Subject: Induction heater for brazing and hardening cells

Hello,

We equip small workshops that braze, harden and melt small metal parts. We want a split induction heater with an output transformer: a cabinet on the floor and a separate output head on the bench, joined by a lead. We expect to sell 1,000 a year. Works cost should stay under 1,500 euros, wiring included, and tooling under 60,000 euros.

The supply is single-phase, 208 to 240 V and 32 A, behind a 40 A isolator. We need at least 500 A in the coil for two thirds of the time, at a frequency nobody can hear (above 20 kHz). Please include a coil for round parts up to 70 mm across, with its centre at least 250 mm in front of the head. Customers will also use coils they already own. These have 8 mm tube with 45 degree flares and M14 x 1.5 nuts, 37 mm apart. They change coils often, so worn connections must be replaceable without opening the head.

The cabinet goes into a bay 240 mm wide, 600 mm deep and 520 mm high, water fittings included but not plugs and cables. The head has 230 x 380 x 380 mm, without coil and hoses. One person carries each box, so no more than 18 kg for the cabinet and 13 kg for the head. The head must work up to 1.5 m from the cabinet.

Cooling water is laid on at 3 to 5 bar through hose of 8 mm bore. We can spare 8 litres a minute. The heater must stop by itself if the water fails.

Operators often hold the work with both hands, so heating must start and stop without a hand. For repeat jobs we want timed heat, hold and cool stages of up to 60 s each.

The machines stand in dry workshops. Both boxes should be IP20, and mains voltage must never reach the coil.

Regards,
Purchasing, workshop equipment

The designer's answer:

**Where the 500 amperes should begin**

The supply gives 230 V x 32 A = 7.4 kW, and the coil wants at least 500 A. I design for 600 A. The first question is which box holds the transformer.

In the cabinet it would keep the head light, but the coil current would then cross 1.5 m twice. At 30 kHz current keeps to the outer 0.38 mm of copper. Two 12 mm tubes offer 13.9 mm² each, so 3 m has 3.7 mΩ and loses 930 W at 500 A. That is more than the supplied coil loses. So the transformer goes into the head. With 12 turns to one, 600 A at the coil is only 50 A in the link, for two 25 mm² welding cables. Their current keeps to the skin too, so their heating in the conduit at 80 kHz is still to be worked out.

**Twelve turns, twelve rings**

The secondary is a single water-cooled turn: terminal block, copper cylinder, rear bridge, second cylinder, second block. Each cylinder is 38 mm across, with a 32 mm sleeve inside it and water in the 2 mm between them. Ferrite rings sit on the cylinders and give their heat to that water. The primary is twelve turns of 10 mm² litz wire, looped through both sleeves.

Four 160 nF capacitors make the circuit resonate. Two in parallel stand in each lead of the primary, which makes 160 nF overall. At 600 A and 30 kHz each pair sees 50 A / (2π x 30 kHz x 320 nF) = 829 V, and 1,172 V at the crest of the mains, against a rating of 1,500 V. Each capacitor carries 25 A of its rated 30 A.

The two pairs together put 1,658 V on the primary, or 138 V a turn, and 195 V at the crest of the mains. Twelve rings of 78 x 38.4 x 20 mm give 4,750 mm² of ferrite, so the flux is 195 / (4.44 x 30 kHz x 4,750 mm²) = 0.31 T. That is close to the limit of a warm MnZn ferrite, so it stays open: the maker's curve for the hot rings must show a margin, or the current limit must come down towards 500 A, which gives 0.26 T.

One long column of twelve rings would add 120 mm to a head that is 325 mm deep over its fittings, and the bay allows 380. Two columns of six, 82 mm apart, are 160 mm wide and fit easily.

The coil supplied has three turns on a mean diameter of 87 mm. A fourth turn would bring the resonance down to about 24 kHz. That is still inaudible, but the flux at 600 A would rise to 0.48 T and saturate the rings. With three turns I expect 30 to 35 kHz.

**Keeping the mains out of the coil**

The output turn floats. The primary's jacket is one layer of insulation. The second is a wound liner in each sleeve, with a 64 mm disc cemented on at each end. The surface path from winding to copper is then 1.8 + 1 + 17.2 + 3 = 23 mm.

Two 10 mm glass-epoxy uprights carry the transformer. They arch over the capacitor bank, which stands on four 30 mm insulators of its own. The capacitors reach 46 mm either side of the middle and the arches 50, so the transformer can be lowered over them. With half the bank in each lead, the winding's ends swing against each other and their stray currents into the output largely cancel.

The coil current passes through the head's front, and a steel front would heat in its field. Front and floor are therefore one sheet of 1.5 mm aluminium, with a 155 x 125 mm window and a 5 mm phenolic plate behind it. The M14 unions screw into brazed brass stems from outside, on copper washers, so a worn one comes out with the head shut.

**Two storeys in a 240 mm bay**

The cold plate is 125 mm wide and the control board 150 mm. Side by side they need 275 mm and miss the bay, so I stack them with a steel shelf between. Power modules, link capacitors and the cabinet's fan lie below; control, contactor and line choke lie above.

Passages drilled in the aluminium plate would put it in the same water as copper and brass, and it would corrode. I bed a copper tube in a groove instead. One stream runs through strainer, cold plate, the pressure switch's manifold, flow switch, one transformer jacket, the coil and the other jacket. A 3 mm throat at the outlet holds the pressure up. I estimate 4 L/min at 2 bar, hence 4.9 at 3 bar and 6.3 at 5 bar. With about 1,850 W of losses, also an estimate, the water warms by 1,850 / (4,186 x 0.082) = 5.4 K at 3 bar.

**Lifting, and the foot**

The cabinet's 160 N hangs on one moulded handle. At each of its two screws a steel channel leads the pull to the cover's sides, at about 39 MPa, where DC01 yields from 140. The head has two bar handles. With 130 N on one of them, each screw pulls 65 N on a strap of 15 x 4 mm, 44 mm from the strap's end. That gives 65 x 44 / 25.3 = 113 MPa beside the screw hole, and S235 yields at 235.

Since hands are busy, a pedal starts and stops the heat. Its tread swings 5 degrees and lands on the base's wall and two posts, so the microswitch takes none of the foot's weight. Two-digit setters time heat, hold and cool.

**What 60,000 euros of tooling buys**

Moulded housings would look smoother, but tools for covers up to 430 mm long would eat the budget. So covers and panels are punched, bent and powder coated without tools of their own. I spend tooling mainly on the drawn control tray and on five small mouldings: carry handle, fan grille, its base, and the pedal's two halves.

Handle channels, choke frames and copper bars are laser-cut. Most brass parts are turned from bar, terminal blocks milled from copper, and laminate parts routed from sheet. Rings are pressed and sintered. Semiconductors, capacitors, fans, switches, connectors, hoses and fasteners are bought from catalogues.

**Order of assembly**

Nuts and feet go into the cabinet base first, then the front with its sockets. The cold plate follows with its modules, then capacitors, bus bars and driver board. The shelf slides in from behind, and the rear panel closes it. Lugs under the shelf are screwed down through its holes before the control board covers them. The wired control tray, the cover and the hood over the mains terminals come last.

In the head, cylinders and sleeves are brazed to the bridge, and the rings are threaded on. The terminal blocks are then soft-soldered, because brazing heat would crack the ferrite. A 12 mm gap beside the blocks leaves those seams open to the solder and the eye. After the leak test come liners, discs and winding. The transformer is lowered over the bank and slid 15 mm forward into the face plate.

**Check against the brief**

- Cabinet: 208 x 518 x 457 mm over screw heads and water fittings, in a bay of 240 x 600 x 520. Met.
- Head: 202 x 325 x 339 mm, in 230 x 380 x 380. Met.
- Mass: I estimate 15.9 and 11.3 kg. To be weighed.
- Distance of 1.5 m: the shortest line of the link has 1,840 mm free. Not shown if the head's rear faces the cabinet's front, as the 340 mm left must take all bends and the rise to the bench. Missed if the head is turned away, as 1,500 + 325 mm leave only 15. For any placing the lines need at least 1,500 + 518 + 325 = 2,343 mm, plus bends and the rise to the bench, to be measured on a trial. The earth lead starts at the cabinet's rear, so to go taut last it must be over 518 mm longer than any other line.
- Coil: 79 mm clear inside its tape for parts of 70, centre 290 mm in front of the head for the 250 asked. Met.
- Customers' coils: M14 x 1.5 thread, 45 degree flare and 37 mm spacing. Met. Whether each coil resonates between 30 and 80 kHz is to be tested. Unions change from outside. Met.
- 500 A for two thirds of the time on 32 A: to be tested, also at 208 V.
- Above 20 kHz: the oscillator stops at 30 kHz. Met.
- Water: the hose tails suit 8 mm bore. Flow under 8 L/min and the stop on water failure are to be tested.
- Hands-free start and stop: met, also at 1.5 m. The pedal's cord starts at the cabinet's rear, so it needs 2,343 + 290 to the coil's centre + 230 from socket to floor = 2,863 mm. A cord of 2,000 mm would be 863 short. This one has 4,000, which leaves 1,137 mm for bends and the operator's distance from the coil. Timing to 99 s, where 60 are needed: met.
- IP20: met with the link plugged in, as the vents' slots are under 6 mm wide and the limit is 12.5. Missed with it pulled, as the sockets' 13 mm bores admit a finger. With the pedal up, the contactor parts them from the mains only after 10 s, and the link capacitors stay charged for some seconds more. Couplers that are finger-proof when open must replace these sockets, once tested at 50 A and 80 kHz.
- Isolation of the coil: to be tested. I estimate under 9 mA if someone touches one leg.
- Works cost and tooling: not costed. Untooled sheet metal, catalogue parts and one bus bar for both poles serve them. Wiring, with more than 100 wires a machine, works against them.

I also see some weak spots. The coil's legs are bare, with up to 150 V between them. Heat-resistant insulating tape must cover them, as sleeving can't pass the flares and nuts of a finished coil, and a removable insulating cap the nuts and unions. Customers' coils need the same, on bare turns too. Still to be worked out are the cap's hold on any coil and the tape's way over the brazed joints. A small coil that resonates near 80 kHz can hardly be turned down, because that is done by raising the frequency. The control needs a second way, such as shifting the phase between the two half-bridges, still to be designed. The link cables bend tightly, on a radius of about 18 mm, where they leave their plugs. An 11 mm cable can crack there and bare its live core, so it needs a wider loop, at its maker's least radius or above. The covers have no interlock, only screws; whether each needs a switch in the trip loop must be settled by a risk assessment before release.

The model that follows has none of these five changes yet: sockets, coil legs, cable bends, the link's length and the control of small coils. Next come:

1. Sockets, coil legs and cable bends. Each can give a shock, so they hold up release.
2. The length of the link. It holds up release too, and the water tests and the head's weighing wait for it.
3. The control of small coils.
4. The costing, with all five in it.

design.py (build123d, millimetres) builds the pieces and their assembly, and ends with product, the parts list, where each made piece names the folder of its shop programs. Its other words: bodies: what moves as one, the first standing still; joins: how the copies of a body hold; joints: a tree, each at 0 in the pose drawn; stops: copies that meet at the end of a range; followers: pushed along until they touch; springs: their two ends; order: each copy with the way it comes from, and how far; show: about six seconds of the product at work; yearly: how many are made in a year; spec: the ratings, loads, sizes and flows of such a product; drives: what moves each axis; tools: tool points with their payload; harnesses: wires and cables with their ends, holds and runs, cut to length. Part 1 of 7:

FILE: design.py
"""Split water-cooled induction heater, 30 to 80 kHz: inverter cabinet, transformer head, link, work coil and pedal."""

import math

from build123d import *


# ---------------------------------------------------------------- sizes
# Each box has its own frame: x from its middle, y from its front edge, z from its lower edge.

# Both boxes
FOOT_H, FOOT_TOP_D, FOOT_SOLE_D, FOOT_ROUND = 30, 32, 27, 1.5
FOOT_WEB, FOOT_MOUTH_D, FOOT_SEAT_D = 6, 16, 14
LOUVRE_L, LOUVRE_W, LOUVRE_H, LOUVRE_PITCH = 100, 5.8, 3, 8.25
COVER_T, FLANGE, TOP_FLANGE, SCREW_IN = 1, 17, 15, 8.5  # the covers' sheet, the flanges that they lie on, and their screws' distance from the corner
CORNER_GAP, RELIEF_W, CHAMFER, ROOT_R = 0.5, 1.5, 0.4, 0.6
SHUT_OFF = 3  # the lean of notches and of hooks' ends, where a mould's halves shut on each other
COVER_PLAY, WIDE_HOLE = 0.3, 6  # room for paint and the bends' scatter, beside each flange and round the M5 screws
COVER_FACET = 1.2  # the flat between the two bends of 45 degrees in each corner of a cover, which keep its far side off the brake's ram
FLOOR_FLANGE, FLOOR_SCREW_IN, FLOOR_SCREW_X = 22, 14.5, 35
CLEAR = {3: 3.4, 4: 4.5, 5: 5.5, 6: 6.6, 8: 9}
NECK_HOLE = {6: 6.2, 8: 8.2, 12: 12.2, 16: 16.2, 20: 20.3, 25: 25.3, 27: 27.3}  # for the threaded necks of switches and sockets
PITCH = {3: 0.5, 4: 0.7, 5: 0.8, 6: 1, 8: 1.25}
CLINCH_HOLE, CLINCH_BODY, CLINCH_H, CLINCH_SHANK = {4: 5.4, 5: 6.4}, {4: 7.9, 5: 8.7}, 2, 0.9  # self-clinching nuts
G14, G14_PITCH, PORT_DEPTH = 13.16, 1.337, 12.5  # ISO 228
TAP_DRILL = {3: 2.5, 4: 3.3, 5: 4.2, 6: 5, 14: 12.5, G14: 11.8}
TAP_RUN_OUT, DRILL_POINT = 2.5, 140  # pitches drilled beyond a blind thread, and the drill's angle
FAN, FAN_H, FAN_HOLES, FAN_BORE, GUARD_WIRE = 120, 38, 105, 116, 1.6
WARNING_LABEL, MODEL_LABEL, LABEL_T = (104, 21), (25, 12.5), 0.2
BOARD_T, BOARD_HOLE, LEAD_HOLE, BOARD_RIM, STANDOFF_D, STANDOFF_H = 1.6, 3.2, 0.9, 5, 4.2, 8
LUG_T, TOOTHED_T, EARTH_STUD_D, EARTH_STUD_L = 1, {4: 0.5, 5: 0.6}, 5, 16
LUGS = {"Small lug": (5, 1, 4.2, 20), "Mains lug": (5, 6, 6.8, 22), "Lug M5": (5, 10, 7.6, 22), "Lug M8": (8, 10, 7.6, 22), "Link lug": (8, 25, 9.2, 30)}  # stud, mm2, barrel, reach
GLAND_AF, GLAND_SEAL_Z, MAINS_CABLE_D = {20: 24, 25: 30}, 20, 17
WIRE_MOUTH, TAB_T, TAB_L = 6.5, 0.8, 8  # screw terminals for a ferrule of 10 mm2, and push-on tabs to IEC 61210
MOUNT, MOUNT_H, MOUNT_HOLE, TIE_SLOT, TIE_BASE = (8, 10), 4, 4.8, (3.6, 1.5), 19  # snap-in mounts and adhesive bases for cable ties

# Cabinet shell
CAB_W, CAB_D, CAB_H, CAB_T = 200, 430, 375, 1.2
CAB_RECESS = 11
CAB_SCREW_Z = (27.5, 186, 344.5)
CAB_SKIRT_Y = (45, 220, 395)
CAB_FEET = [(x, y) for y in (38, 398) for x in (-70, 70)]
CAB_LOUVRE_Y, CAB_LOUVRE_TOP, CAB_LOUVRES = 127.5, 178.5, 18
CAB_WARNING_Z, CAB_MODEL_AT = 15, (399.5, 328)
HANDLE_L, HANDLE_W, HANDLE_H, HANDLE_FOOT, HANDLE_BAR = 284, 32, 52, 38, 12
HANDLE_SHOULDER, HANDLE_LEAN, HANDLE_ROUND = 66, 13, 2.5
HANDLE_SCREWS, HANDLE_WELL_D = 244, 15.5
HANDLE_WALL, HANDLE_KNEE_T, HANDLE_RIB_T, HANDLE_POCKETS, HANDLE_POCKET_PITCH = 3, 1.2, 1.4, 7, 29.5
HANDLE_NUT_Z, HANDLE_NUT_AF, HANDLE_NUT_H, BOSS_RIB_T = 10, 10.4, 5, 2.4
HANDLE_POCKET_R, HANDLE_INSIDE_R, BOSS_ROOT_R = 2.5, 1.4, 1.2
GRIP_W, GRIP_DEPTH, GRIP_FOOT, GRIP_DIMPLE, GRIP_PIP = 18, 0.6, 4.5, 13, 5
CHANNEL_L, CHANNEL_W, CHANNEL_H = 194, 28, 13
SHELF_Z, SHELF_W, SHELF_FRONT, LEDGE_W, LEDGE_END = 164.5, 180, 30, 120, 46
SHELF_SCREW_X, LEDGE_SCREW_Y, SHELF_EARTH_AT = 45, 38, (30, 255)
GROMMETS = {"mains": (70, 76), "earth": (68, 266), "power": (-70, 352), "front signals": (26, 80), "rear signals": (-18, 244)}
GROMMET_HOLE, ACCESS_HOLE, LOOM_X, CHANNEL_X = 24, 10, 83, 20
# Tie mounts, each with its place and the turn of its bundle from y, or from z on a wall
SHELF_MOUNTS = {**{f"loom {k}": (LOOM_X, y, 0) for k, y in enumerate((112, 225, 300, 368), 1)}, "loom 5": (48, 402, 90), "tray earth": (22, 52, 90),
                "channel 1": (CHANNEL_X, 280, 0), "channel 2": (CHANNEL_X, 350, 0), "panel": (-40, 74, 0)}
UNDER_MOUNTS = {"line": (-30, 298, 0), "water 1": (-8, 298, 0), "water 2": (-22, 356, -45), "thermal": (58, 99, 90), "current": (-8, 70, 90), "fan tie": (28, 318, 0)}
FLANGE_MOUNTS, FLANGE_MOUNT_Z = {f"pilot {k}": y for k, y in enumerate((165, 270, 370), 1)}, 155
FLOOR_MOUNTS, REAR_MOUNTS = {"floor": (80, 105, 0)}, {"loom 6": (-25, 182, 90)}

# Control tray: places are (x, z) on the cabinet's front
TRAY_W, TRAY_H, TRAY_Z, TRAY_T, TRAY_DEPTH, TRAY_RIM = 157, 192, 263.5, 1, 11, 11
TRAY_R, TRAY_FLOOR_R, TRAY_LIP_R = 4, 2, 2.5  # the least radii of a drawn pan
TRAY_SCREWS = [(x, TRAY_Z + z) for z in (-84.5, 84.5) for x in (-85, 85)]
OVERLAY_T = 0.5
PANEL_T = TRAY_T + OVERLAY_T
PANEL_Y = CAB_RECESS - TRAY_T + TRAY_DEPTH - OVERLAY_T
LAMP_PITCH, LAMP_HOLE, LAMP_SEAT = 10.4, 6.8, 5.5
STAGE_LAMPS = [(-66, 341.5 - k * LAMP_PITCH) for k in range(3)]
STATUS_LAMPS = [(34.5 + k * LAMP_PITCH, 301) for k in range(2)]
FAULT_LAMPS = [(34.5 + k * LAMP_PITCH, 281) for k in range(4)]
RED_LAMPS, GREEN_LAMPS = STAGE_LAMPS[:2] + STATUS_LAMPS[:1] + FAULT_LAMPS, [STAGE_LAMPS[2], STATUS_LAMPS[1]]
DISPLAY_AT, DISPLAY, DISPLAY_CUT, DISPLAY_PROUD, PIN_PITCH = (-35.5, 328.5), (21, 17), (21.6, 17.6), 6.5, 2.54
SETTERS, SETTER_FACE, SETTER_CUT = [(3 + k * 28.5, 333) for k in range(3)], (24, 25.5), (21, 23)
SETTER_DIGIT_X, SETTER_KEY_Z, SETTER_KEY, SETTER_STROKE = 4.2, 8, (4.4, 2.6), 1.5
METER_AT, METER_FACE, METER_CUT, METER_LENS = (-30.5, 280.5), (81, 44), (76, 39.5), (70, 34)
METER_DEPTH, METER_SOCKET_AT, METER_SOCKET_H, METER_BASE_AT = 22, (-24, 8), 6, (-2, -8)
KNOBS, KNOB_D, KNOB_H, KNOB_LIFT, KNOB_TURN = [(-53, 235.5), (-13, 235.5)], 15, 16, 1, 300
FLUTES, FLUTE_D, FLUTE_FOOT, INDEX_LINE, INDEX_AT, INDEX_DEPTH = 10, 4, 4, (0.8, 4), (0, 3.2), 0.4
NUT_ROOM_D, NUT_ROOM_H = 13.4, 1.8
BUSH_D, BUSH_BORE, BUSH_Z, SHAFT_FLAT, SET_SCREW_L = 10, 6.1, (4, 13.5), 1.5, 5  # for a 6 shaft with a flat
SQUARE_BUTTONS, STAGE_BUTTON_AT, BUTTON_STROKE = [(37, 258), (64, 258)], (36.5, 235), 2.5
STAGE_CAP_D, STAGE_CAP_TOP = 10, 14
STAGE_BUSH_H, STAGE_STEM_D, STAGE_STEM_TOP, STAGE_CAP_GRIP = 3, 3, 11, 0.02
TOGGLE_AT, TOGGLE_TILT, TOGGLE_PIVOT = (62.5, 235), 11, 5.5
ROCKER_AT, ROCKER_FACE, ROCKER_CUT, ROCKER_TILT = (51, 194), (30, 32), (26, 28), 12
TIMER_POSTS, TRAY_EARTH_AT = [(-53, 346), (-53, 309), (15, 311), (68, 312), (20, 277)], (-35, 190)
TIMER_OUTLINE = [(-75, 302), (12, 302), (12, 270), (75, 270), (75, 320), (-11, 320), (-11, 354), (-75, 354)]

# Connector plate
PORT_WINDOW, PORT_Z, PORT_PLATE = (159, 125), 88.5, (187, 139)
PORT_SCREWS = [(x, PORT_Z + z) for z in (-42, 42) for x in (-86, 86)]
PORT_EARTH_AT = (PORT_SCREWS[1][0], PORT_Z)  # behind the front panel's rim
CAB_WATER_AT, CAB_APPLIANCE_AT, CAB_SOCKETS = (-60.5, 126.5), (52, 129), [(-26, 86), (26, 86)]
SOCKET_D, SOCKET_PROUD, SOCKET_THREAD, SOCKET_BACK = 33, 12, 27, 28
SOCKET_KEYS, KEY_SLOT = (32.2, 4), (32.5, 4.3)  # two keys under each socket's flange take the plug's twist
PLUG_PIN, PLUG_L, PLUG_LOCK = 13, 76, 150  # welding cable coupler, pin 13 with a bayonet stud
OUTLET_CUT, INLET_CUT, APPLIANCE_SCREWS, APPLIANCE_PLUG_L = (32.5, 24.8), (27.5, 20), 40, 50  # IEC 60320: outlet F on the cabinet, inlet C14 on the head
APPLIANCE_NOSE, APPLIANCE_WELL, APPLIANCE_SHROUD, APPLIANCE_FACE, APPLIANCE_FLOOR = (23, 15.5), (24, 16), (28, 20), 4.5, -13
PUSH_THREAD, PUSH_END, PUSH_DEPTH = 20, 21, 16  # push-in 12

# Cabinet rear, places (x, z)
REAR_FAN_Z, VENT, VENT_PITCH, VENTS = 85, (24, 4), (28, 7), (4, 15)
CAB_INLET_AT, INLET_Z, STRAINER_L = (77, 36.5), (-22, 6), 45
BREAKER_AT, BREAKER_CUT, BRACKET_DEPTH, BRACKET_SCREWS, BREAKER_THROW = (55, 295), (37, 46), 52, 116, 30
BRACKET_W, BRACKET_SPAN, BRACKET_WINDOW, BRACKET_WINDOW_Z, EAR_END = 48, 98, 32, (18, 38), 7
TERMINAL_AT, TERMINAL_CUT, TERMINAL_SCREWS, TERMINAL_PITCH = (-32, 310), (50, 14), 62, 16
HOOD, HOOD_Z, HOOD_SCREWS = (80, 100, 44), 285, 96
FUSE_SPOTS, SIGNAL_SOCKETS, CAB_EARTH_AT, CAB_BOND_AT, EARTH_SOCKET_AT = [(-4, 200), (16, 200)], [(70, 200), (38, 200)], (-70, 264), (77, 62), (77, 130)

# Inverter, places (x, y) on the base
PLATE_X, PLATE_Y, PLATE_T, SPACER_D, SPACER_H = (-67, 58), (80, 230), 20, 12, 25
PLATE_Z = CAB_T + SPACER_H
PLATE_TOP = PLATE_Z + PLATE_T
SPACERS = [(x, y) for y in (118, 215) for x in (-22, 18)]
PASSAGE_X, PASSAGE_Y, PASSAGE_Z, PASSAGE_BEND, GROOVE_D, GROOVE_DEPTH = 40, 90, 6, 25, 10, 10.8
COOLING_TUBE, COOLING_WALL, COOLING_END = 9.52, 0.7, PLATE_Y[1] + 10
MODULE_L, MODULE_H, MODULE_HOLES, MODULE_EAR, POLE_PITCH = 94, 30, 80, 6, 23
MODULE_X, MODULE_BASE_T, IGBT_W, RECTIFIER_W = -POLE_PITCH / 2, 3, 34, 40
POLE_D, POLE_H, POLE_SHANK, POLE_DEPTH = 13, 3, 8, 10  # the M5 terminals of modules and capacitors
IGBT_Y, RECTIFIER_Y, LINK_CAP_Y, LINK_CAP_D = (112, 156), 204, (277, 343), 63
BUS_Z, BUS_W, BUS_T, BUS_END, BUS_GAP, FILM_T = PLATE_TOP + MODULE_H, 38, 1.5, 9, 3, 0.5
BUS_SPACER_T, BUS_TOP = BUS_T + FILM_T, BUS_Z + 2 * BUS_T + FILM_T
BUS_Y = (*IGBT_Y, RECTIFIER_Y, *LINK_CAP_Y)
PILLARS, PILLAR_H = [(x, y) for y in (86, 178) for x in (-30, 52)], 70
PLATE_EARTH_AT, THERMOSTAT_Y, SENSOR_AT, SENSOR_Z, SENSOR_SCREWS = (52, 196), 134, (-20, 60), 24, 36
SENSOR_EYE, SENSOR_TONGUE_X = 13, 10  # a current transformer's wire is tied to a tongue beside its eye
MANIFOLD, MANIFOLD_X, MANIFOLD_Z, MANIFOLD_SCREW_Z = (25, 40, 76), -77, 23, (45, 92)
MANIFOLD_PORT_H, MANIFOLD_BORE, RISER_D, ORIFICE, FLOW_SWITCH_L = (13, 49), 8, 6, 3, 50
CONTROL_BOARD, CONTROL_AT = (150, 140), (0, 175)
CONTROL_POSTS = [(CONTROL_AT[0] + i * (CONTROL_BOARD[0] / 2 - BOARD_RIM), CONTROL_AT[1] + j * (CONTROL_BOARD[1] / 2 - BOARD_RIM))
                 for j in (-1, 0, 1) for i in (-1, 0, 1) if j or i == 1]
SUPPLY_AT, SUPPLY_SCREWS, CONTACTOR_AT, CONTACTOR_SCREWS = (54, 333), 82, (-42, 390), 62
CHOKE_AT, CHOKE_TONGUE, CHOKE_STACK, CHOKE_GAP, CHOKE_LIFT, CHOKE_TURNS = (-35, 298), 32, 36, 2, 6, 24  # laminations EI 96
CHOKE_FOOT_SCREWS, MAINS_SENSOR_AT = (80, 62), (-62, CHOKE_AT[1])

# Water fittings
HOSE_D, HOSE_BORE, BARB_L, BARB_HEX_H, FITTING_AF, FITTING_BORE = 12, 8, 18, 6, 19, 6
UNION_THREAD, UNION_PITCH, UNION_HOLE, LOCK_NUT_H = 14, 1.5, 14.5, 4  # M14 x 1.5, 45 degree flare
BULKHEAD_L, BULKHEAD_SPIGOT, STUD_L, STUD_SPIGOT, CLIP_IN, THROAT_L = 10, 1, 12, 1.5, 4.5, 5
BARB_D, BARB_RIDGES, BARB_RISE, BARB_LAND = 8.2, (9, 14), 0.3, 1.6  # the tail stretches the hose all along
UNDERCUT_W, UNDERCUT_DEPTH = 2.5, 1.1  # thread relief; the lead-in chamfer is as deep
SEAL_T, LIP_T, SEAL_SIZE = 2, 2.5, (13.7, 15.2, 20.6)  # bonded seals for ISO 1179 ports: bore, steel ring inside and outside

# Head shell
HEAD_W, HEAD_D, HEAD_H, HEAD_T = 194, 275, 275, 1.2
CHASSIS_T = 1.5  # aluminium, since the field of the coil's legs and of the winding's end would heat a steel front
HEAD_X, HEAD_Y = 227, 140
HEAD_SCREW_IN, HEAD_SCREW_Z, HEAD_SKIRT_Y = 9.5, (31, 136, 241), (61.5, 213.5)
HEAD_FEET = [(x, y) for y in (33, HEAD_D - 33) for x in (-66.5, 66.5)]
HEAD_LOUVRE_Y, HEAD_LOUVRE_TOP, HEAD_LOUVRES = 142.5, 231, 24
HEAD_WARNING_Z, HEAD_MODEL_AT = 206.5, (245.5, 226)
BAR_D, BAR_SPAN, BAR_RISE, BAR_BEND, BAR_Y = 8, 100, 30, 12, (24, HEAD_D - 24)
BAR_THREAD_L, BAR_DRILL_L, STRAP_L, STRAP_W, STRAP_T = 10, 14, 188, 15, 4
GUARD, GUARD_H, GUARD_R, GUARD_WALL = 128, 11, 4, 2
GRILLE_HUB, GRILLE_PITCH, GRILLE_SLOT, GRILLE_RINGS = 17, 7.2, 5.4, 6
SPOKES, SPOKE_W, SLOT_R = 8, 3.6, 1.5
GUARD_BASE_H, GUARD_HUB, GUARD_PITCH, GUARD_SLOT, GUARD_RINGS, FILTER_T = 4, 10, 9.5, 7.5, 5, 5
HOOK_R, HOOK_W, HOOK_T, HOOK_BARB, HOOK_WINDOW, HOOK_PLAY = 58, 12, 1, 0.6, 2.4, 0.1
NAIL_NOTCH_W, NAIL_NOTCH_H = 16, 2.5
GUARD_PLAY = 0.6  # round the guard's base, so that its gate's scar clears the grille, which the hooks centre
FACE_WINDOW, FACE_PLATE, FACE_T, UNION_X, UNION_Z = (155, 125), (183, 140), 5, 18.5, 131.5
FACE_HOLE = 19  # round a stem's nose and its washer, which may stand 0.5 off their place
FACE_SCREWS = [(x, UNION_Z + z) for z in (-42, 42) for x in (-85.5, 85.5)]
HEAD_GLANDS, HEAD_WATER_Z, HEAD_APPLIANCE_AT, HEAD_EARTH_AT, HEAD_BOND_AT = [(-26, 38), (26, 38)], 80, (-60, 130), (-74, 62), (75, 110)
EARTH_GLAND_AT, HEAD_MOUNTS, COVER_BASES = (0, HEAD_WATER_Z), {"inlet": (-76, 182, 0)}, {f"cover {k}": (x, 222, 90) for k, x in enumerate((55, -30), 1)}
LINK_THREAD, POST_Y, POST_D, POST_H, INSERT_D, INSERT_L = 20, (228, 64), 30, 30, 16, 11

# Output transformer and resonant bank
CORE_X, CORE_Z = 41, 179
RING_D, RING_BORE, RING_H, RING_CHAMFER, RINGS = 78, 38.4, 20, 0.8, 6  # 0.3 T at the crest of the mains with 600 A at 30 kHz, and less in any smaller coil
CYLINDER_D, CYLINDER_WALL, SLEEVE_D, SLEEVE_WALL, BRAZE_GAP, BRAZE_DEPTH = 38, 1, 32, 1, 0.2, 3
BLOCK_Y, BLOCK_T, BLOCK_R, BLOCK_LOBE, RING_GAP = 48, 14, 24, 14, 2
SEAM_GAP = 12  # between blocks and rings: the last seams are soldered, cleaned and seen here, and the rings' epoxy is run in
BRIDGE_Y = BLOCK_Y + BLOCK_T + SEAM_GAP + RINGS * RING_H + RING_GAP
BLOCK_SCREW_X, BRIDGE_SCREW_X, MOUNT_Z = 46, 11, 127.5
BRIDGE_R, BRIDGE_TAB_W, BRIDGE_TAB_END, BRIDGE_TAB_R = 15, 40, 9, 9
PRIMARY_D, PRIMARY_BEND, PRIMARY_TURNS = 25.8, 21, 12  # twelve turns, each 5.9 over its jacket, need 24
LINER_D, LINER_BORE, LINER_PROUD, DISC_D, DISC_T, CEMENT_GAP = 29.6, 26, 4, 64, 3, 0.2  # 23 of creepage from the winding, over a cemented disc, to the secondary
UPRIGHT_W, UPRIGHT_TOP, UPRIGHT_T, UPRIGHT_SCREW_X, UPRIGHT_THREAD_L = 132, 136, 10, 58, 12
UPRIGHT_SHOULDER_Z, UPRIGHT_NECK_W, UPRIGHT_NECK_Z = 100, 44, 120
ARCH_W, ARCH_TOP, ARCH_R = 100, (105, 68), 8  # the front and the rear upright straddle the bank and touch none of its metal
UPRIGHT_Y = (BLOCK_Y + BLOCK_T + UPRIGHT_T / 2, BRIDGE_Y - UPRIGHT_T / 2)
UPRIGHT_SLOT = 10  # slots in the floor take up 2 either way in the secondary's length
TANK_CAP_D, TANK_CAP_L, TANK_CAP_PITCH = 40, 60, 46
BANK_X, BANK_Y, BANK_T, BANK_BAR_W, BANK_PLATE_W = HEAD_GLANDS[1][0], 118, 2, 24, 20
BANK_Z = CHASSIS_T + POST_H
BANK_TOP = BANK_Z + TANK_CAP_L + 2 * BANK_T
TAIL_D, TAIL_BORE, TAIL_HOLE, TAIL_BEND, TAIL_Z = 8.5, 6.5, 8, 30, BANK_TOP + 4  # the sleeves on the winding's two tails, squeezed in the rear upright
PROTECTOR, PROTECTOR_LEADS, PILOT_HOLE = (20, 4, 8), 4.5, 4.5  # the bank's thermal protectors, and the hole for their leads
TIE_W, TIE_T, TIE_HEAD = 2.5, 1, 4.5

# Work coil; lengths along the legs count from the face plate
CONE_TIP, FLARE_R, UNION_AF, UNION_HEX_H = 24, 5, 22, 5
UNION_WASHER, STEM_HEX_H = (13.3, 18, 1.5), 16  # DIN 7603 A
UNION_SHOULDER = 0.2  # the hexagon stands clear of the face plate, so that all its force bears on the washer
STEM_RELIEF = 0.5  # the stem's hexagon stands back too, so that a thick face plate cannot keep the union off the washer
NUT_START, NUT_L, NUT_HEX_H = 10, 20, 12
LEG_D, LEG_WALL, LEG_END = 8, 0.8, 194
LEG_LAP, LEG_SOCKET = 8, (6.5, 9)  # the coil's lap, and the drilling that gives it its braze gap
COIL_TUBE, COIL_WALL, COIL_SLEEVE = 6.35, 0.8, 8
WRAP_START, WRAP_PITCH, WRAP_STEP, COLLAR_D, COLLAR_L = LEG_END + 24, 13, 0.15, 9.5, 4.5
COIL_R, COIL_PITCH, COIL_TURNS, COIL_REACH, COIL_RISE, COIL_BEND = 43.5, 8.2, 3, 292, 6, 13
COIL_RUN_OUT, COIL_TANGENT = 11, 19.5  # each lead leaves the circle that many degrees early, on a short straight
COIL_WOUND = 360 * COIL_TURNS - 2 * COIL_RUN_OUT

# Pedal, from the middle of its low end
PEDAL_AT, PEDAL_TURN = (172.5, -97.5), 5.5
PEDAL_W, PEDAL_L, PEDAL_R, PEDAL_WALL, PEDAL_SOLE, PEDAL_CORD_D = 65, 107, 7, 2, 4.5, 5
TREAD_TOE, TREAD_CREASE, TREAD_H, TREAD_GAP, TREAD_ROUND = 16, 54, 35, 15, 2.5
CLEAT_W, CLEAT_L, CLEAT_H = 2.6, 50, 0.8
RAMP_CLEATS, RAMP_CLEAT_PITCH, RAMP_CLEAT_AT, TOP_CLEATS, TOP_CLEAT_PITCH, TOP_CLEAT_Y = 11, 5.2, 30, 6, 6.6, 80
PEDAL_PIN_AT, PEDAL_PIN_D, PEDAL_PIN_L, PEDAL_PIN_GRIP, PEDAL_SWING = (15, 10.5), 4, PEDAL_W + 1, 0.1, 5
PEDAL_SWITCH_X, PEDAL_SWITCH_Y, PEDAL_SPRING_Y, PEDAL_CLAMP_Y, PEDAL_CORD_Z = -18, 36, 72, 92, 8
CLAMP, CLAMP_T, CLAMP_SCREWS, CLAMP_GAP = (23, 9), 2, 14, 4
SWITCH_PLAY, SWITCH_TAB_L, CATCH_W, CATCH_BARB, CATCH_LEAD, STOP_POST_D = 0.2, 10, 9, 0.6, 2.5, 5
SPRING_D, SPRING_WIRE, SPRING_COILS, SPRING_FREE = 14, 1.1, 6, 36
SPRING_GUIDE_D, LIMIT_WELL_D, LIMIT_HOLE, LIMIT_Z, LIMIT_SLEEVE = 11.4, 8.2, 5, 10, (3.1, 4, 8)
LIMIT_BOSS_Z = LIMIT_Z + LIMIT_SLEEVE[2]
TREAD_RIB_T, TREAD_RIB_H, TREAD_RIB_L, TREAD_RIBS_APART, TOP_RIB_Y, RAMP_RIB_T, RAMP_RIB_AT = 1.2, 7, 50, 18, 69, 1.5, 37
BOSS_D, BOSS_HOLE = 6.2, 2.3  # for tapping screws 2.9

# Link
CONDUIT_D, CONDUIT_ROOT, CONDUIT_BORE, CONDUIT_PITCH = 34.5, 31, 29, 3.6
CONDUIT_WAY = [(-77, -73), (-124, -86), (-202, 5), (-252, 133), (-378, 690), (-110, 815), (155, 780), (205, 610)]  # behind the cabinet
CONDUIT_BENDS = [55, 400, 800, 150, 250, 110]
POWER_CABLE_D, FAN_CORD_D, EARTH_LEAD_D = 11, 6.5, 9
BREAKOUT_AT, BREAKOUT = 650, (50, 11)  # the slot at which the earth lead joins the link, so far along the conduit
HOSE_LOOP = [(-54, -50, 158), (-29, -90, 144), (-13, -114, 112), (-17, -112, 73), (-38, -97, 38)]
CABLE_LOOPS = [[(-24, -99, 101), (-24, -99, 79), (-36, -77, 50), (-54, -63, 28)], [(16, -102, 104), (-2, -104, 86), (-34, -87, 50), (-55, -72, 29)]]
CABLE_RISES = [(201, 544, 40), (223, 553, 47)]  # behind the head
CORD_LOOP = [(52, -70, 138), (40, -84, 100), (13, -80, 62), (-24, -68, 29), (-56, -62, 11)]
CORD_RISE, EARTH_LEAD_RISE = [(205, 580, 5), (186, 555, 14), (170, 535, 65), (172, 512, 140)], [(196, 575, 17), (186, 542, 48), (203, 505, 95)]  # behind the head
# The slack of three cables lies coiled behind and beside the cabinet. Each has its way to the coil, the coil's middle, radius, first and last angle, and its way on
PEDAL_CORD_WAY = [(145, 85, 3), (126, 152, 3), (95, 240, 3), (30, 380, 3), (18, 560, 3)], ((75, 660), 63.5, 180, -2520), [(128, 595, 70), (100, 565, 130), (75, 525, 212)]
EARTH_LEAD_WAY = [(74, 512, 140), (58, 526, 85), (28, 500, 25), (-20, 462, 5), (-85, 444, 5), (-114, 390, 5)], ((-183, 315), 70, 0, -900), [(-262, 375, 24)]
SUPPLY_CORD_WAY = [(-32, 452, 160), (-34, 458, 90), (-40, 495, 32), (-48, 560, 9)], ((-122, 630), 72, 0, 1080), [(-48, 740, 52)]
SUPPLY_CORD_END = (-45, 850, CONDUIT_D + MAINS_CABLE_D / 2)

CAB = Pos(0, 0, FOOT_H)
HEAD = Pos(HEAD_X, HEAD_Y, FOOT_H)
PEDAL = Pos(*PEDAL_AT) * Rot(0, 0, PEDAL_TURN)
ON = (Align.CENTER, Align.CENTER, Align.MIN)
CUT = Mode.SUBTRACT


# ---------------------------------------------------------------- places and features


def front(x, y, z):
    """A place whose own z points to the front; rear, right, left and down are alike."""
    return Location(Plane((x, y, z), x_dir=(1, 0, 0), z_dir=(0, -1, 0)))


def rear(x, y, z):
    return Location(Plane((x, y, z), x_dir=(-1, 0, 0), z_dir=(0, 1, 0)))


def right(x, y, z):
    return Location(Plane((x, y, z), x_dir=(0, 1, 0), z_dir=(1, 0, 0)))


def left(x, y, z):
    return Location(Plane((x, y, z), x_dir=(0, -1, 0), z_dir=(-1, 0, 0)))


def down(x, y, z):
    return Location(Plane((x, y, z), x_dir=(1, 0, 0), z_dir=(0, 0, -1)))


def wall(facing, y, spots):
    """Places at (x, z) spots on a wall that stands at y."""
    return [facing(x, y, z) for x, z in spots]


def level(z, spots, facing=Pos):
    """Places at (x, y) spots on a level."""
    return [facing(x, y, z) for x, y in spots]


def mounts(facing, spots, y=None, z=None):
    """Named places for tie mounts, on a wall at y or on a level at z; each bundle runs along its place's y."""
    return {name: (facing(a, b, z) if y is None else facing(a, y, b)) * Rot(0, 0, turn) for name, (a, b, turn) in spots.items()}


def sides(half, spots):
    """Places at (y, z) spots on both side walls; they face outward, or inward if half is negative."""
    return [facing(way * half, y, z) for facing, way in ((right, 1), (left, -1)) for y, z in spots]


def raised(places, by):
    return [place * Pos(0, 0, by) for place in places]


def behind(places, by):
    """The same places on the far side of a wall of that thickness, facing the other way."""
    return [place * down(0, 0, -by) for place in places]


def pair(spot, apart):
    return [(spot[0] + way * apart / 2, spot[1]) for way in (-1, 1)]


def column(spot, apart):
    return [(spot[0], spot[1] + way * apart / 2) for way in (-1, 1)]


def square(apart, x=0, y=0):
    return [(x + i * apart / 2, y + j * apart / 2) for j in (-1, 1) for i in (-1, 1)]


def rod(d, z0, z1, at=((0, 0),), mode=Mode.ADD):
    """Round bosses, or holes, from z0 to z1 at each place."""
    with Locations(*at), Locations((0, 0, z0)):
        Cylinder(d / 2, z1 - z0, align=ON, mode=mode)


def block(w, h, z0, z1, at=((0, 0),), mode=Mode.ADD):
    """Square bosses, or pockets, from z0 to z1 at each place."""
    with Locations(*at), Locations((0, 0, z0)):
        Box(w, h, z1 - z0, align=ON, mode=mode)


def pad(w, h, r, z0, z1, at=((0, 0),), draft=0, mode=Mode.ADD):
    """Pads with round corners; with draft they narrow from z0 toward z1."""
    with BuildSketch(Plane.XY.offset(z0)) as outline, Locations(*at):
        RectangleRounded(w, h, r)
    extrude(outline.sketch, z1 - z0, taper=draft, mode=mode)


def pocket(w, h, r, z0, z1, at=((0, 0),), draft=1):
    """A moulded hollow from z0 to its floor at z1, with a fillet round the floor."""
    with BuildPart(mode=Mode.PRIVATE) as core:
        pad(w, h, r, z0, z1, at, draft)
        fillet(core.edges().group_by(Axis.Z)[-1 if z1 > z0 else 0], ROOT_R)
    add(core.part, mode=CUT)


def peg(d, z0, z1, at=((0, 0),), draft=1, mode=Mode.ADD):
    """Moulded bosses or cored holes that narrow from z0 toward z1."""
    with Locations(*at), Locations(Pos(0, 0, z0) if z1 > z0 else down(0, 0, z0)):
        Cone(d / 2, d / 2 - abs(z1 - z0) * math.tan(math.radians(draft)), abs(z1 - z0), align=ON, mode=mode)


def turned(profile, mode=Mode.ADD):
    """A revolve of (radius, z) corners about z."""
    revolve(Face(Wire.make_polygon([(r, 0, z) for r, z in profile])), Axis.Z, mode=mode)


def hex_chamfer(af, z, way):
    """The 30 degree chamfer on a hexagon's face at z, from its flats out to its corners; the metal lies along way."""
    flat, corner = af / 2 - 0.05, af / math.sqrt(3) + 0.05
    return [(flat, z), (corner, z + way * (corner - flat) * math.tan(math.radians(30)))]


def hexagon(af, z0, z1):
    with BuildPart() as nut:
        with BuildSketch(Plane.XY.offset(z0)):
            RegularPolygon(af / 2, 6, major_radius=False)
        extrude(amount=z1 - z0)
        turned([(0, z0), *hex_chamfer(af, z0, 1), *reversed(hex_chamfer(af, z1, -1)), (0, z1)], Mode.INTERSECT)
    add(nut.part)


def point_length(d):
    return d / 2 / math.tan(math.radians(DRILL_POINT / 2))


def drilled(d, depth, mouths):
    """Blind holes that end in the drill's point."""
    with BuildPart(mode=Mode.PRIVATE) as hole:
        turned([(0, 0), (d / 2, 0), (d / 2, -depth), (0, -depth - point_length(d))])
    with Locations(*mouths):
        add(hole.part, mode=CUT)


def tapped_holes(taps):
    """Blind threads; each row is diameter, pitch, depth and the mouths."""
    for d, pitch, depth, mouths in taps:
        drilled(TAP_DRILL[d], depth + TAP_RUN_OUT * pitch, mouths)
        rod(d, -depth, 0, mouths, CUT)


def bent(points, radii):
    """A path of straights through the points, with a round bend at each corner."""
    points = [Vector(p) for p in points]
    radii = radii if isinstance(radii, list) else [radii] * (len(points) - 2)
    edges, last = [], points[0]
    for before, corner, after, r in zip(points, points[1:], points[2:], radii):
        come, go = (corner - before).normalized(), (after - corner).normalized()
        reach = r * math.tan(math.radians(come.get_angle(go)) / 2)
        edges += [Edge.make_line(last, corner - come * reach), Edge.make_tangent_arc(corner - come * reach, come, corner + go * reach)]
        last = corner + go * reach
    return Wire([*edges, Edge.make_line(last, points[-1])])


def folded(axis, middle, t, start, end):
    """Sheet along a middle line with square bends of inside radius t, from start to end on the axis.
    The line's points are (y, z) for "x", (x, z) for "y" and (x, y) for "z"."""
    spot = {"x": lambda p, s: Vector(s, p.X, p.Y), "y": lambda p, s: Vector(p.X, s, p.Y), "z": lambda p, s: Vector(p.X, p.Y, s)}[axis]
    middle = [Vector(p) for p in middle]
    normals = [Vector(0, 0, 1).cross(b - a).normalized() for a, b in zip(middle, middle[1:])]
    shifts = [normals[0], *(a + b for a, b in zip(normals, normals[1:])), normals[-1]]
    turns = [a.cross(b).Z for a, b in zip(normals, normals[1:])]
    skins = {way: [spot(p + s * (way * t / 2), start) for p, s in zip(middle, shifts)] for way in (1, -1)}
    edges = [e for way, skin in skins.items() for e in bent(skin, [t * (1.5 - way * turn / 2) for turn in turns]).edges()]
    section = Face(Wire([*edges, *(Edge.make_line(skins[1][k], skins[-1][k]) for k in (0, -1))]))
    extrude(section, end - start, dir=spot(Vector(), 1))


def tube(path, d, bore=0):
    """A round section swept along the path, hollow if it has a bore."""
    start = Plane(path @ 0, z_dir=path % 0)
    solid, *hollow = [Solid.sweep(Face(Wire.make_circle(size / 2, start)), path) for size in (d, bore) if size]
    if hollow:
        caps = [s.faces().filter_by(GeomType.PLANE).sort_by_distance(start.origin) for s in (solid, *hollow)]
        skins = [f for s in (solid, *hollow) for f in s.faces().filter_by(GeomType.PLANE, reverse=True)]
        solid = Solid(Shell([*skins, *(Face(outer.outer_wire(), [inner.outer_wire()]) for outer, inner in zip(*caps))]))
    add(solid, clean=False)


def clinch_holes(nuts, t):
    """Holes for a sheet's clinch nuts, given by thread; each place lies on the face that the nut stands on."""
    for d, places in nuts.items():
        rod(CLINCH_HOLE[d], -t, 0, places, CUT)


def louvres(places, t):
    """Louvres cut along their upper edge and pressed inward; each place lies on the outer face."""
    l, w, h = LOUVRE_L / 2, LOUVRE_W, LOUVRE_H
    a, b, c, d, e, f = (-l, 0, 0), (l, 0, 0), (l, -w, 0), (-l, -w, 0), (h - l, 0, -h), (l - h, 0, -h)
    hood = Solid(Shell([Face(Wire.make_polygon(side)) for side in ((a, b, c, d), (a, b, f, e), (d, c, f, e), (a, d, e), (b, c, f))]))
    with Locations(*raised(places, -t)):
        add(hood)
    with Locations(*places):
        add(hood, mode=CUT)


def barb_profile(z, way=1):
    """The outside of a hose tail for bore 8, from its tip to its root at z."""
    r, (first, second) = BARB_D / 2, BARB_RIDGES
    steps = [(r - 0.2, BARB_L), (r + BARB_RISE, second + 0.4), (r + BARB_RISE, second), (r, second), (r, second - BARB_LAND),
             (r + BARB_RISE, first + 0.4), (r + BARB_RISE, first), (r, first), (r, 0)]
    return [(radius, z + way * along) for radius, along in steps]


def stud_profile(d, tip, root):
    """The outside of a male thread, from its lead-in to the end of its relief."""
    r, core, way = d / 2, d / 2 - UNDERCUT_DEPTH, math.copysign(1, root - tip)
    return [(core, tip), (r, tip + way * UNDERCUT_DEPTH), (r, root - way * UNDERCUT_W), (core, root - way * UNDERCUT_W), (core, root)]


def spigot(profile, mode=Mode.ADD):
    """A revolve of all that lies between a profile and the axis."""
    turned([(0, profile[0][1]), *profile, (0, profile[-1][1])], mode)


def thread(d, place, start, end, male=False, pitch=None):
    return {"male": male, "d": d, "pitch": pitch or PITCH[d], "from": list((place * Pos(0, 0, start)).position), "to": list((place * Pos(0, 0, end)).position)}


# ---------------------------------------------------------------- sheet metal
# The cut edges of covers and panels are brushed round before painting, and the hood's are tumbled; all are drawn square

CAB_FRONT_SPOTS = [(CAB_RECESS + SCREW_IN, z) for z in CAB_SCREW_Z]
CAB_REAR_SPOTS = [(CAB_D - SCREW_IN, z) for z in CAB_SCREW_Z]
CAB_SKIRT_SPOTS = [(y, SCREW_IN) for y in CAB_SKIRT_Y]
CAB_COVER_SCREWS = sides(CAB_W / 2, CAB_FRONT_SPOTS + CAB_REAR_SPOTS + CAB_SKIRT_SPOTS)

CAB_VENTS = sides(CAB_W / 2, [(CAB_LOUVRE_Y, CAB_LOUVRE_TOP - k * LOUVRE_PITCH) for k in range(CAB_LOUVRES)])
CAB_FRONT_FLOOR, CAB_REAR_FLOOR = (pair((0, y), 2 * FLOOR_SCREW_X) for y in (CAB_RECESS + FLOOR_SCREW_IN, CAB_D - FLOOR_SCREW_IN))
CAB_INSIDE, CAB_BACK, PORT_Y = CAB_W / 2 - COVER_T - COVER_PLAY - CAB_T, CAB_D - CAB_T, CAB_RECESS + CAB_T
HANDLE_SPOTS = column((0, CAB_D / 2), HANDLE_SCREWS)
LEDGE_SPOTS = pair((0, LEDGE_SCREW_Y), 2 * SHELF_SCREW_X)
SHELF_SPOTS = pair((0, SHELF_Z + CAB_T - SCREW_IN), 2 * SHELF_SCREW_X)
BRACKET_SPOTS = column(BREAKER_AT, BRACKET_SCREWS)
HOOD_SPOTS = pair((TERMINAL_AT[0], HOOD_Z), HOOD_SCREWS)
MANIFOLD_SPOTS = [(MANIFOLD_X, z) for z in MANIFOLD_SCREW_Z]
RAIL_SPOTS, SENSOR_SPOTS = pair((0, 0), 24), column((0, 0), SENSOR_SCREWS)
SUPPLY_SPOTS = column(SUPPLY_AT, SUPPLY_SCREWS)
CONTACTOR_SPOTS = pair(CONTACTOR_AT, CONTACTOR_SCREWS)
CHOKE_SPOTS = [spot for way in (-1, 1) for spot in pair((CHOKE_AT[0], CHOKE_AT[1] + way * CHOKE_FOOT_SCREWS[1] / 2), CHOKE_FOOT_SCREWS[0])]

CAB_NUTS = {
    "Cabinet base": {5: sides(-CAB_INSIDE, CAB_SKIRT_SPOTS) + level(CAB_T, CAB_FEET)},
    "Cabinet front": {5: sides(-CAB_INSIDE, CAB_FRONT_SPOTS) + level(2 * CAB_T, CAB_FRONT_FLOOR), 4: level(SHELF_Z - CAB_T, LEDGE_SPOTS, down)},
    "Cabinet rear": {5: sides(-CAB_INSIDE, CAB_REAR_SPOTS) + level(2 * CAB_T, CAB_REAR_FLOOR), 4: wall(front, CAB_BACK, HOOD_SPOTS + pair(TERMINAL_AT, TERMINAL_SCREWS))},
    "Shelf": {4: wall(front, CAB_BACK - CAB_T, SHELF_SPOTS) + level(SHELF_Z, SUPPLY_SPOTS + CONTACTOR_SPOTS + CHOKE_SPOTS, down)},
}
BRACKET_NUTS = {4: level(CAB_T, column((0, 0), BRACKET_SCREWS)) + level(BRACKET_DEPTH + CAB_T, RAIL_SPOTS)}

HEAD_FRONT_SPOTS = [(HEAD_SCREW_IN, z) for z in HEAD_SCREW_Z] + [(y, HEAD_SCREW_IN) for y in HEAD_SKIRT_Y]
HEAD_REAR_SPOTS = [(HEAD_D - HEAD_SCREW_IN, z) for z in HEAD_SCREW_Z]
HEAD_COVER_SCREWS = sides(HEAD_W / 2, HEAD_FRONT_SPOTS + HEAD_REAR_SPOTS)
HEAD_VENTS = sides(HEAD_W / 2, [(HEAD_LOUVRE_Y, HEAD_LOUVRE_TOP - k * LOUVRE_PITCH) for k in range(HEAD_LOUVRES)])
HEAD_REAR_FLOOR = pair((0, HEAD_D - FLOOR_SCREW_IN), 2 * FLOOR_SCREW_X)
HEAD_INSIDE, CHASSIS_INSIDE = (HEAD_W / 2 - COVER_T - COVER_PLAY - t for t in (HEAD_T, CHASSIS_T))
HEAD_OUTLET_AT, HEAD_WATER_AT = pair((0, HEAD_WATER_Z), 2 * CORE_X)
BAR_SPOTS = [spot for y in BAR_Y for spot in pair((0, y), BAR_SPAN)]
UPRIGHT_SPOTS = [spot for y in UPRIGHT_Y for spot in pair((0, y), 2 * UPRIGHT_SCREW_X)]
POST_SPOTS = [spot for y in POST_Y for spot in pair((0, y), 2 * BANK_X)]

HEAD_NUTS = {
    "Head chassis": {5: sides(-CHASSIS_INSIDE, HEAD_FRONT_SPOTS) + level(CHASSIS_T, HEAD_FEET)},
    "Head rear": {5: sides(-HEAD_INSIDE, HEAD_REAR_SPOTS) + level(CHASSIS_T + HEAD_T, HEAD_REAR_FLOOR)},
}
# By sheet; each place lies on the face that the mount stands on
TIE_MOUNTS = {
    "Shelf": {**mounts(Pos, SHELF_MOUNTS, z=SHELF_Z + CAB_T), **mounts(down, UNDER_MOUNTS, z=SHELF_Z),
              **{name: left(SHELF_W / 2 - CAB_T, y, FLANGE_MOUNT_Z) * Rot(0, 0, 90) for name, y in FLANGE_MOUNTS.items()}},
    "Cabinet base": mounts(Pos, FLOOR_MOUNTS, z=CAB_T),
    "Cabinet rear": mounts(front, REAR_MOUNTS, y=CAB_BACK),
    "Head rear": mounts(front, HEAD_MOUNTS, y=HEAD_D - HEAD_T),
}


def u_cover(w, d, h, screws, vents):
    skins = []
    for inset, r in ((0, 2 * COVER_T), (COVER_T, COVER_T)):
        x, z, cut = w / 2 - inset, h - inset, (COVER_FACET + 2 * r * math.tan(math.radians(22.5))) / math.sqrt(2)
        half = [(x, 0, 0), (x, 0, z - cut), (x - cut, 0, z)]
        skins.append(bent([*half, *[(-x, y, z) for x, y, z in reversed(half)]], r))
    section = Face(Wire([*skins[0].edges(), *skins[1].edges(), *(Edge.make_line(skins[0] @ end, skins[1] @ end) for end in (0, 1))]))
    extrude(section, d, dir=(0, 1, 0))
    rod(WIDE_HOLE, -COVER_T, 0, screws, CUT)
    louvres(vents, COVER_T)


def end_panel(w, h, t, floor, face, way):
    """A panel with four flanges that stands on the floor sheet; its outer face lies at y = face, the flanges point along way."""
    x, y, top, tip = (w - t) / 2 - COVER_T - COVER_PLAY, face + way * t / 2, h - t / 2 - COVER_T, face + way * FLANGE
    sole, relief = floor + t / 2, 1.5 * t + CORNER_GAP
    folded("z", [(-x, tip), (-x, y), (x, y), (x, tip)], t, sole + relief, top - relief)
    folded("x", [(face + way * FLOOR_FLANGE, sole), (y, sole), (y, top), (face + way * TOP_FLANGE, top)], t, relief - x, x - relief)


def make_cabinet_cover():
    with BuildPart() as cover:
        u_cover(CAB_W, CAB_D, CAB_H, CAB_COVER_SCREWS, CAB_VENTS)
        rod(CLEAR[6], CAB_H - COVER_T, CAB_H, HANDLE_SPOTS, CUT)
    return cover.part


def make_handle_channel():  # leads the carry handle's pull out to the cover's sides
    y, z = (CHANNEL_W - CAB_T) / 2, CAB_T / 2
    with BuildPart() as channel:
        folded("x", [(-y, CHANNEL_H), (-y, z), (y, z), (y, CHANNEL_H)], CAB_T, -CHANNEL_L / 2, CHANNEL_L / 2)
        rod(CLEAR[6], 0, CAB_T, mode=CUT)
    return channel.part


def make_cabinet_base():
    x, z = CAB_INSIDE + CAB_T / 2, CAB_T / 2
    with BuildPart() as base:
        folded("y", [(-x, FLANGE), (-x, z), (x, z), (x, FLANGE)], CAB_T, CAB_RECESS + FLANGE + CORNER_GAP, CAB_D - FLANGE - CORNER_GAP)
        block(2 * (CAB_INSIDE - CAB_T - CORNER_GAP), CAB_D - CAB_RECESS, 0, CAB_T, [(0, (CAB_D + CAB_RECESS) / 2)])
        rod(CLEAR[5], 0, CAB_T, CAB_FRONT_FLOOR + CAB_REAR_FLOOR + SPACERS, CUT)
        rod(CLEAR[8], 0, CAB_T, [(0, y) for y in LINK_CAP_Y], CUT)
        rod(CLEAR[4], 0, CAB_T, column(SENSOR_AT, SENSOR_SCREWS), CUT)
        rod(MOUNT_HOLE, -CAB_T, 0, TIE_MOUNTS["Cabinet base"].values(), CUT)
        clinch_holes(CAB_NUTS["Cabinet base"], CAB_T)
    return base.part


def make_cabinet_front():
    window_top, ledge_root = TRAY_Z + TRAY_H / 2 + TRAY_LIP_R, SHELF_Z - 2 * CAB_T - CORNER_GAP
    y, z = CAB_RECESS + CAB_T / 2, SHELF_Z - CAB_T / 2
    with BuildPart() as panel:
        end_panel(CAB_W, CAB_H, CAB_T, CAB_T, CAB_RECESS, 1)
        block(TRAY_W + 2 * TRAY_LIP_R, window_top - SHELF_Z, -CAB_T, 0, [front(0, CAB_RECESS, (window_top + SHELF_Z) / 2)], CUT)
        block(*PORT_WINDOW, -CAB_T, 0, [front(0, CAB_RECESS, PORT_Z)], CUT)
        # The shelf's ledge is folded in from the window's lower edge, between two reliefs
        block(LEDGE_W + 2 * RELIEF_W, CAB_T, ledge_root, SHELF_Z, [(0, y)], CUT)
        folded("x", [(y, ledge_root), (y, z), (LEDGE_END, z)], CAB_T, -LEDGE_W / 2, LEDGE_W / 2)
        rod(CLEAR[5], -CAB_T, 0, wall(front, CAB_RECESS, PORT_SCREWS), CUT)
        rod(CLEAR[4], -CAB_T, 0, wall(front, CAB_RECESS, TRAY_SCREWS), CUT)
        clinch_holes(CAB_NUTS["Cabinet front"], CAB_T)
    return panel.part


def make_cabinet_rear():
    grid = [place.position for place in GridLocations(*VENT_PITCH, *VENTS)]
    vents = [(x, REAR_FAN_Z + z) for x, z, _ in grid if math.hypot(abs(x) + VENT[0] / 2, z) < FAN_BORE / 2 + VENT[1]]
    holes = {CLEAR[4]: square(FAN_HOLES, 0, REAR_FAN_Z) + SHELF_SPOTS + BRACKET_SPOTS + MANIFOLD_SPOTS, NECK_HOLE[PUSH_THREAD]: [CAB_INLET_AT, EARTH_SOCKET_AT],
             NECK_HOLE[16]: SIGNAL_SOCKETS, NECK_HOLE[12]: FUSE_SPOTS, EARTH_STUD_D: [CAB_EARTH_AT, CAB_BOND_AT]}
    with BuildPart() as panel:
        end_panel(CAB_W, CAB_H, CAB_T, CAB_T, CAB_D, -1)
        for d, spots in holes.items():
            rod(d, -CAB_T, 0, wall(rear, CAB_D, spots), CUT)
        for size, spots in ((BREAKER_CUT, [BREAKER_AT]), (TERMINAL_CUT, [TERMINAL_AT]), ((24, 4), vents)):
            block(*size, -CAB_T, 0, wall(rear, CAB_D, spots), CUT)
        rod(MOUNT_HOLE, -CAB_T, 0, TIE_MOUNTS["Cabinet rear"].values(), CUT)
        clinch_holes(CAB_NUTS["Cabinet rear"], CAB_T)
    return panel.part


def make_shelf():
    """With the control board unplugged and lifted off, a driver reaches the screws of driver board, modules and lugs through it; a module then slides out to the left."""
    x, y, z, tip = (SHELF_W - CAB_T) / 2, CAB_BACK - CAB_T / 2, SHELF_Z + CAB_T / 2, SHELF_Z + CAB_T - FLANGE
    inner = SHELF_W / 2 - 2 * CAB_T - CORNER_GAP
    holes = {CLEAR[4]: LEDGE_SPOTS + pair(MAINS_SENSOR_AT, SENSOR_SCREWS), GROMMET_HOLE: GROMMETS.values(), STANDOFF_D: CONTROL_POSTS, EARTH_STUD_D: [SHELF_EARTH_AT],
             ACCESS_HOLE: [*PILLARS, *MODULE_SPOTS, *MODULE_POLES, PLATE_EARTH_AT]}
    with BuildPart() as shelf:
        folded("y", [(-x, tip), (-x, z), (x, z), (x, tip)], CAB_T, SHELF_FRONT, CAB_BACK - 2 * CAB_T - CORNER_GAP)
        folded("x", [(SHELF_FRONT, z), (y, z), (y, tip)], CAB_T, -inner, inner)
        for d, spots in holes.items():
            rod(d, SHELF_Z, SHELF_Z + CAB_T, spots, CUT)
        rod(MOUNT_HOLE, -CAB_T, 0, TIE_MOUNTS["Shelf"].values(), CUT)
        clinch_holes(CAB_NUTS["Shelf"], CAB_T)
    return shelf.part


PANEL_HOLES = {LAMP_HOLE: RED_LAMPS + GREEN_LAMPS, NECK_HOLE[6]: [TOGGLE_AT, STAGE_BUTTON_AT], NECK_HOLE[8]: KNOBS, NECK_HOLE[12]: SQUARE_BUTTONS}
PANEL_WINDOWS = {DISPLAY_CUT: [DISPLAY_AT], SETTER_CUT: SETTERS, METER_CUT: [METER_AT], ROCKER_CUT: [ROCKER_AT]}
TRAY_HOLES = {STANDOFF_D: TIMER_POSTS, EARTH_STUD_D: [TRAY_EARTH_AT]}  # under the overlay


def panel_cutouts(z0, z1, ease=0):
    """The openings for the controls; the overlay's are eased to pass their barbs."""
    for d, spots in PANEL_HOLES.items():
        rod(d + ease, z0, z1, spots, CUT)
    for (w, h), spots in PANEL_WINDOWS.items():
        block(w + ease, h + 1.5 * ease, z0, z1, spots, CUT)


def tray_form(out):
    """All that lies before the tray's front face (out 0), or before its back face (out one thickness)."""
    middle, rim = [(0, TRAY_Z)], TRAY_DEPTH - out
    with BuildPart() as form:
        pad(TRAY_W + 2 * out, TRAY_H + 2 * out, TRAY_R + out, -out, rim, middle)
        block(TRAY_W + 8 * TRAY_RIM, TRAY_H + 8 * TRAY_RIM, rim, 3 * TRAY_DEPTH, middle)
        fillet(form.edges().group_by(Axis.Z)[0], TRAY_FLOOR_R + out)
        fillet(form.faces().filter_by(Axis.Z).sort_by(Axis.Z)[1].inner_wires()[0].edges(), TRAY_LIP_R - out)
    return form.part


def make_control_tray():
    """A drawn pan. Its floor's front face lies at z = 0; x and y are the cabinet's x and z."""
    t, back, face = TRAY_T, tray_form(TRAY_T), tray_form(0)
    with BuildPart() as tray:
        pad(TRAY_W + 2 * TRAY_RIM, TRAY_H + 2 * TRAY_RIM, TRAY_R, -t, TRAY_DEPTH, [(0, TRAY_Z)])
        add(back, mode=Mode.INTERSECT)
        add(face, mode=CUT)
        panel_cutouts(-t, 0)
        for d, spots in TRAY_HOLES.items():
            rod(d, -t, 0, spots, CUT)
        rod(CLEAR[4], TRAY_DEPTH - t, TRAY_DEPTH, TRAY_SCREWS, CUT)
    return tray.part


def make_overlay():
    with BuildPart() as overlay:
        pad(TRAY_W - 2 * TRAY_FLOOR_R, TRAY_H - 2 * TRAY_FLOOR_R, TRAY_R - TRAY_FLOOR_R, 0, OVERLAY_T, [(0, TRAY_Z)])
        panel_cutouts(0, OVERLAY_T, 0.8)
    return overlay.part


def make_connector_plate():
    """Its front face lies at z = 0; x and y are the cabinet's x and z."""
    with BuildPart() as plate:
        pad(*PORT_PLATE, 2, -CAB_T, 0, [(0, PORT_Z)])
        rod(NECK_HOLE[SOCKET_THREAD], -CAB_T, 0, CAB_SOCKETS, CUT)
        block(*KEY_SLOT, -CAB_T, 0, CAB_SOCKETS, CUT)
        rod(NECK_HOLE[PUSH_THREAD], -CAB_T, 0, [CAB_WATER_AT], CUT)
        block(*OUTLET_CUT, -CAB_T, 0, [CAB_APPLIANCE_AT], CUT)
        rod(CLEAR[5], -CAB_T, 0, PORT_SCREWS, CUT)
        rod(EARTH_STUD_D, -CAB_T, 0, [PORT_EARTH_AT], CUT)
        rod(CLEAR[3], -CAB_T, 0, pair(CAB_APPLIANCE_AT, APPLIANCE_SCREWS), CUT)
    return plate.part
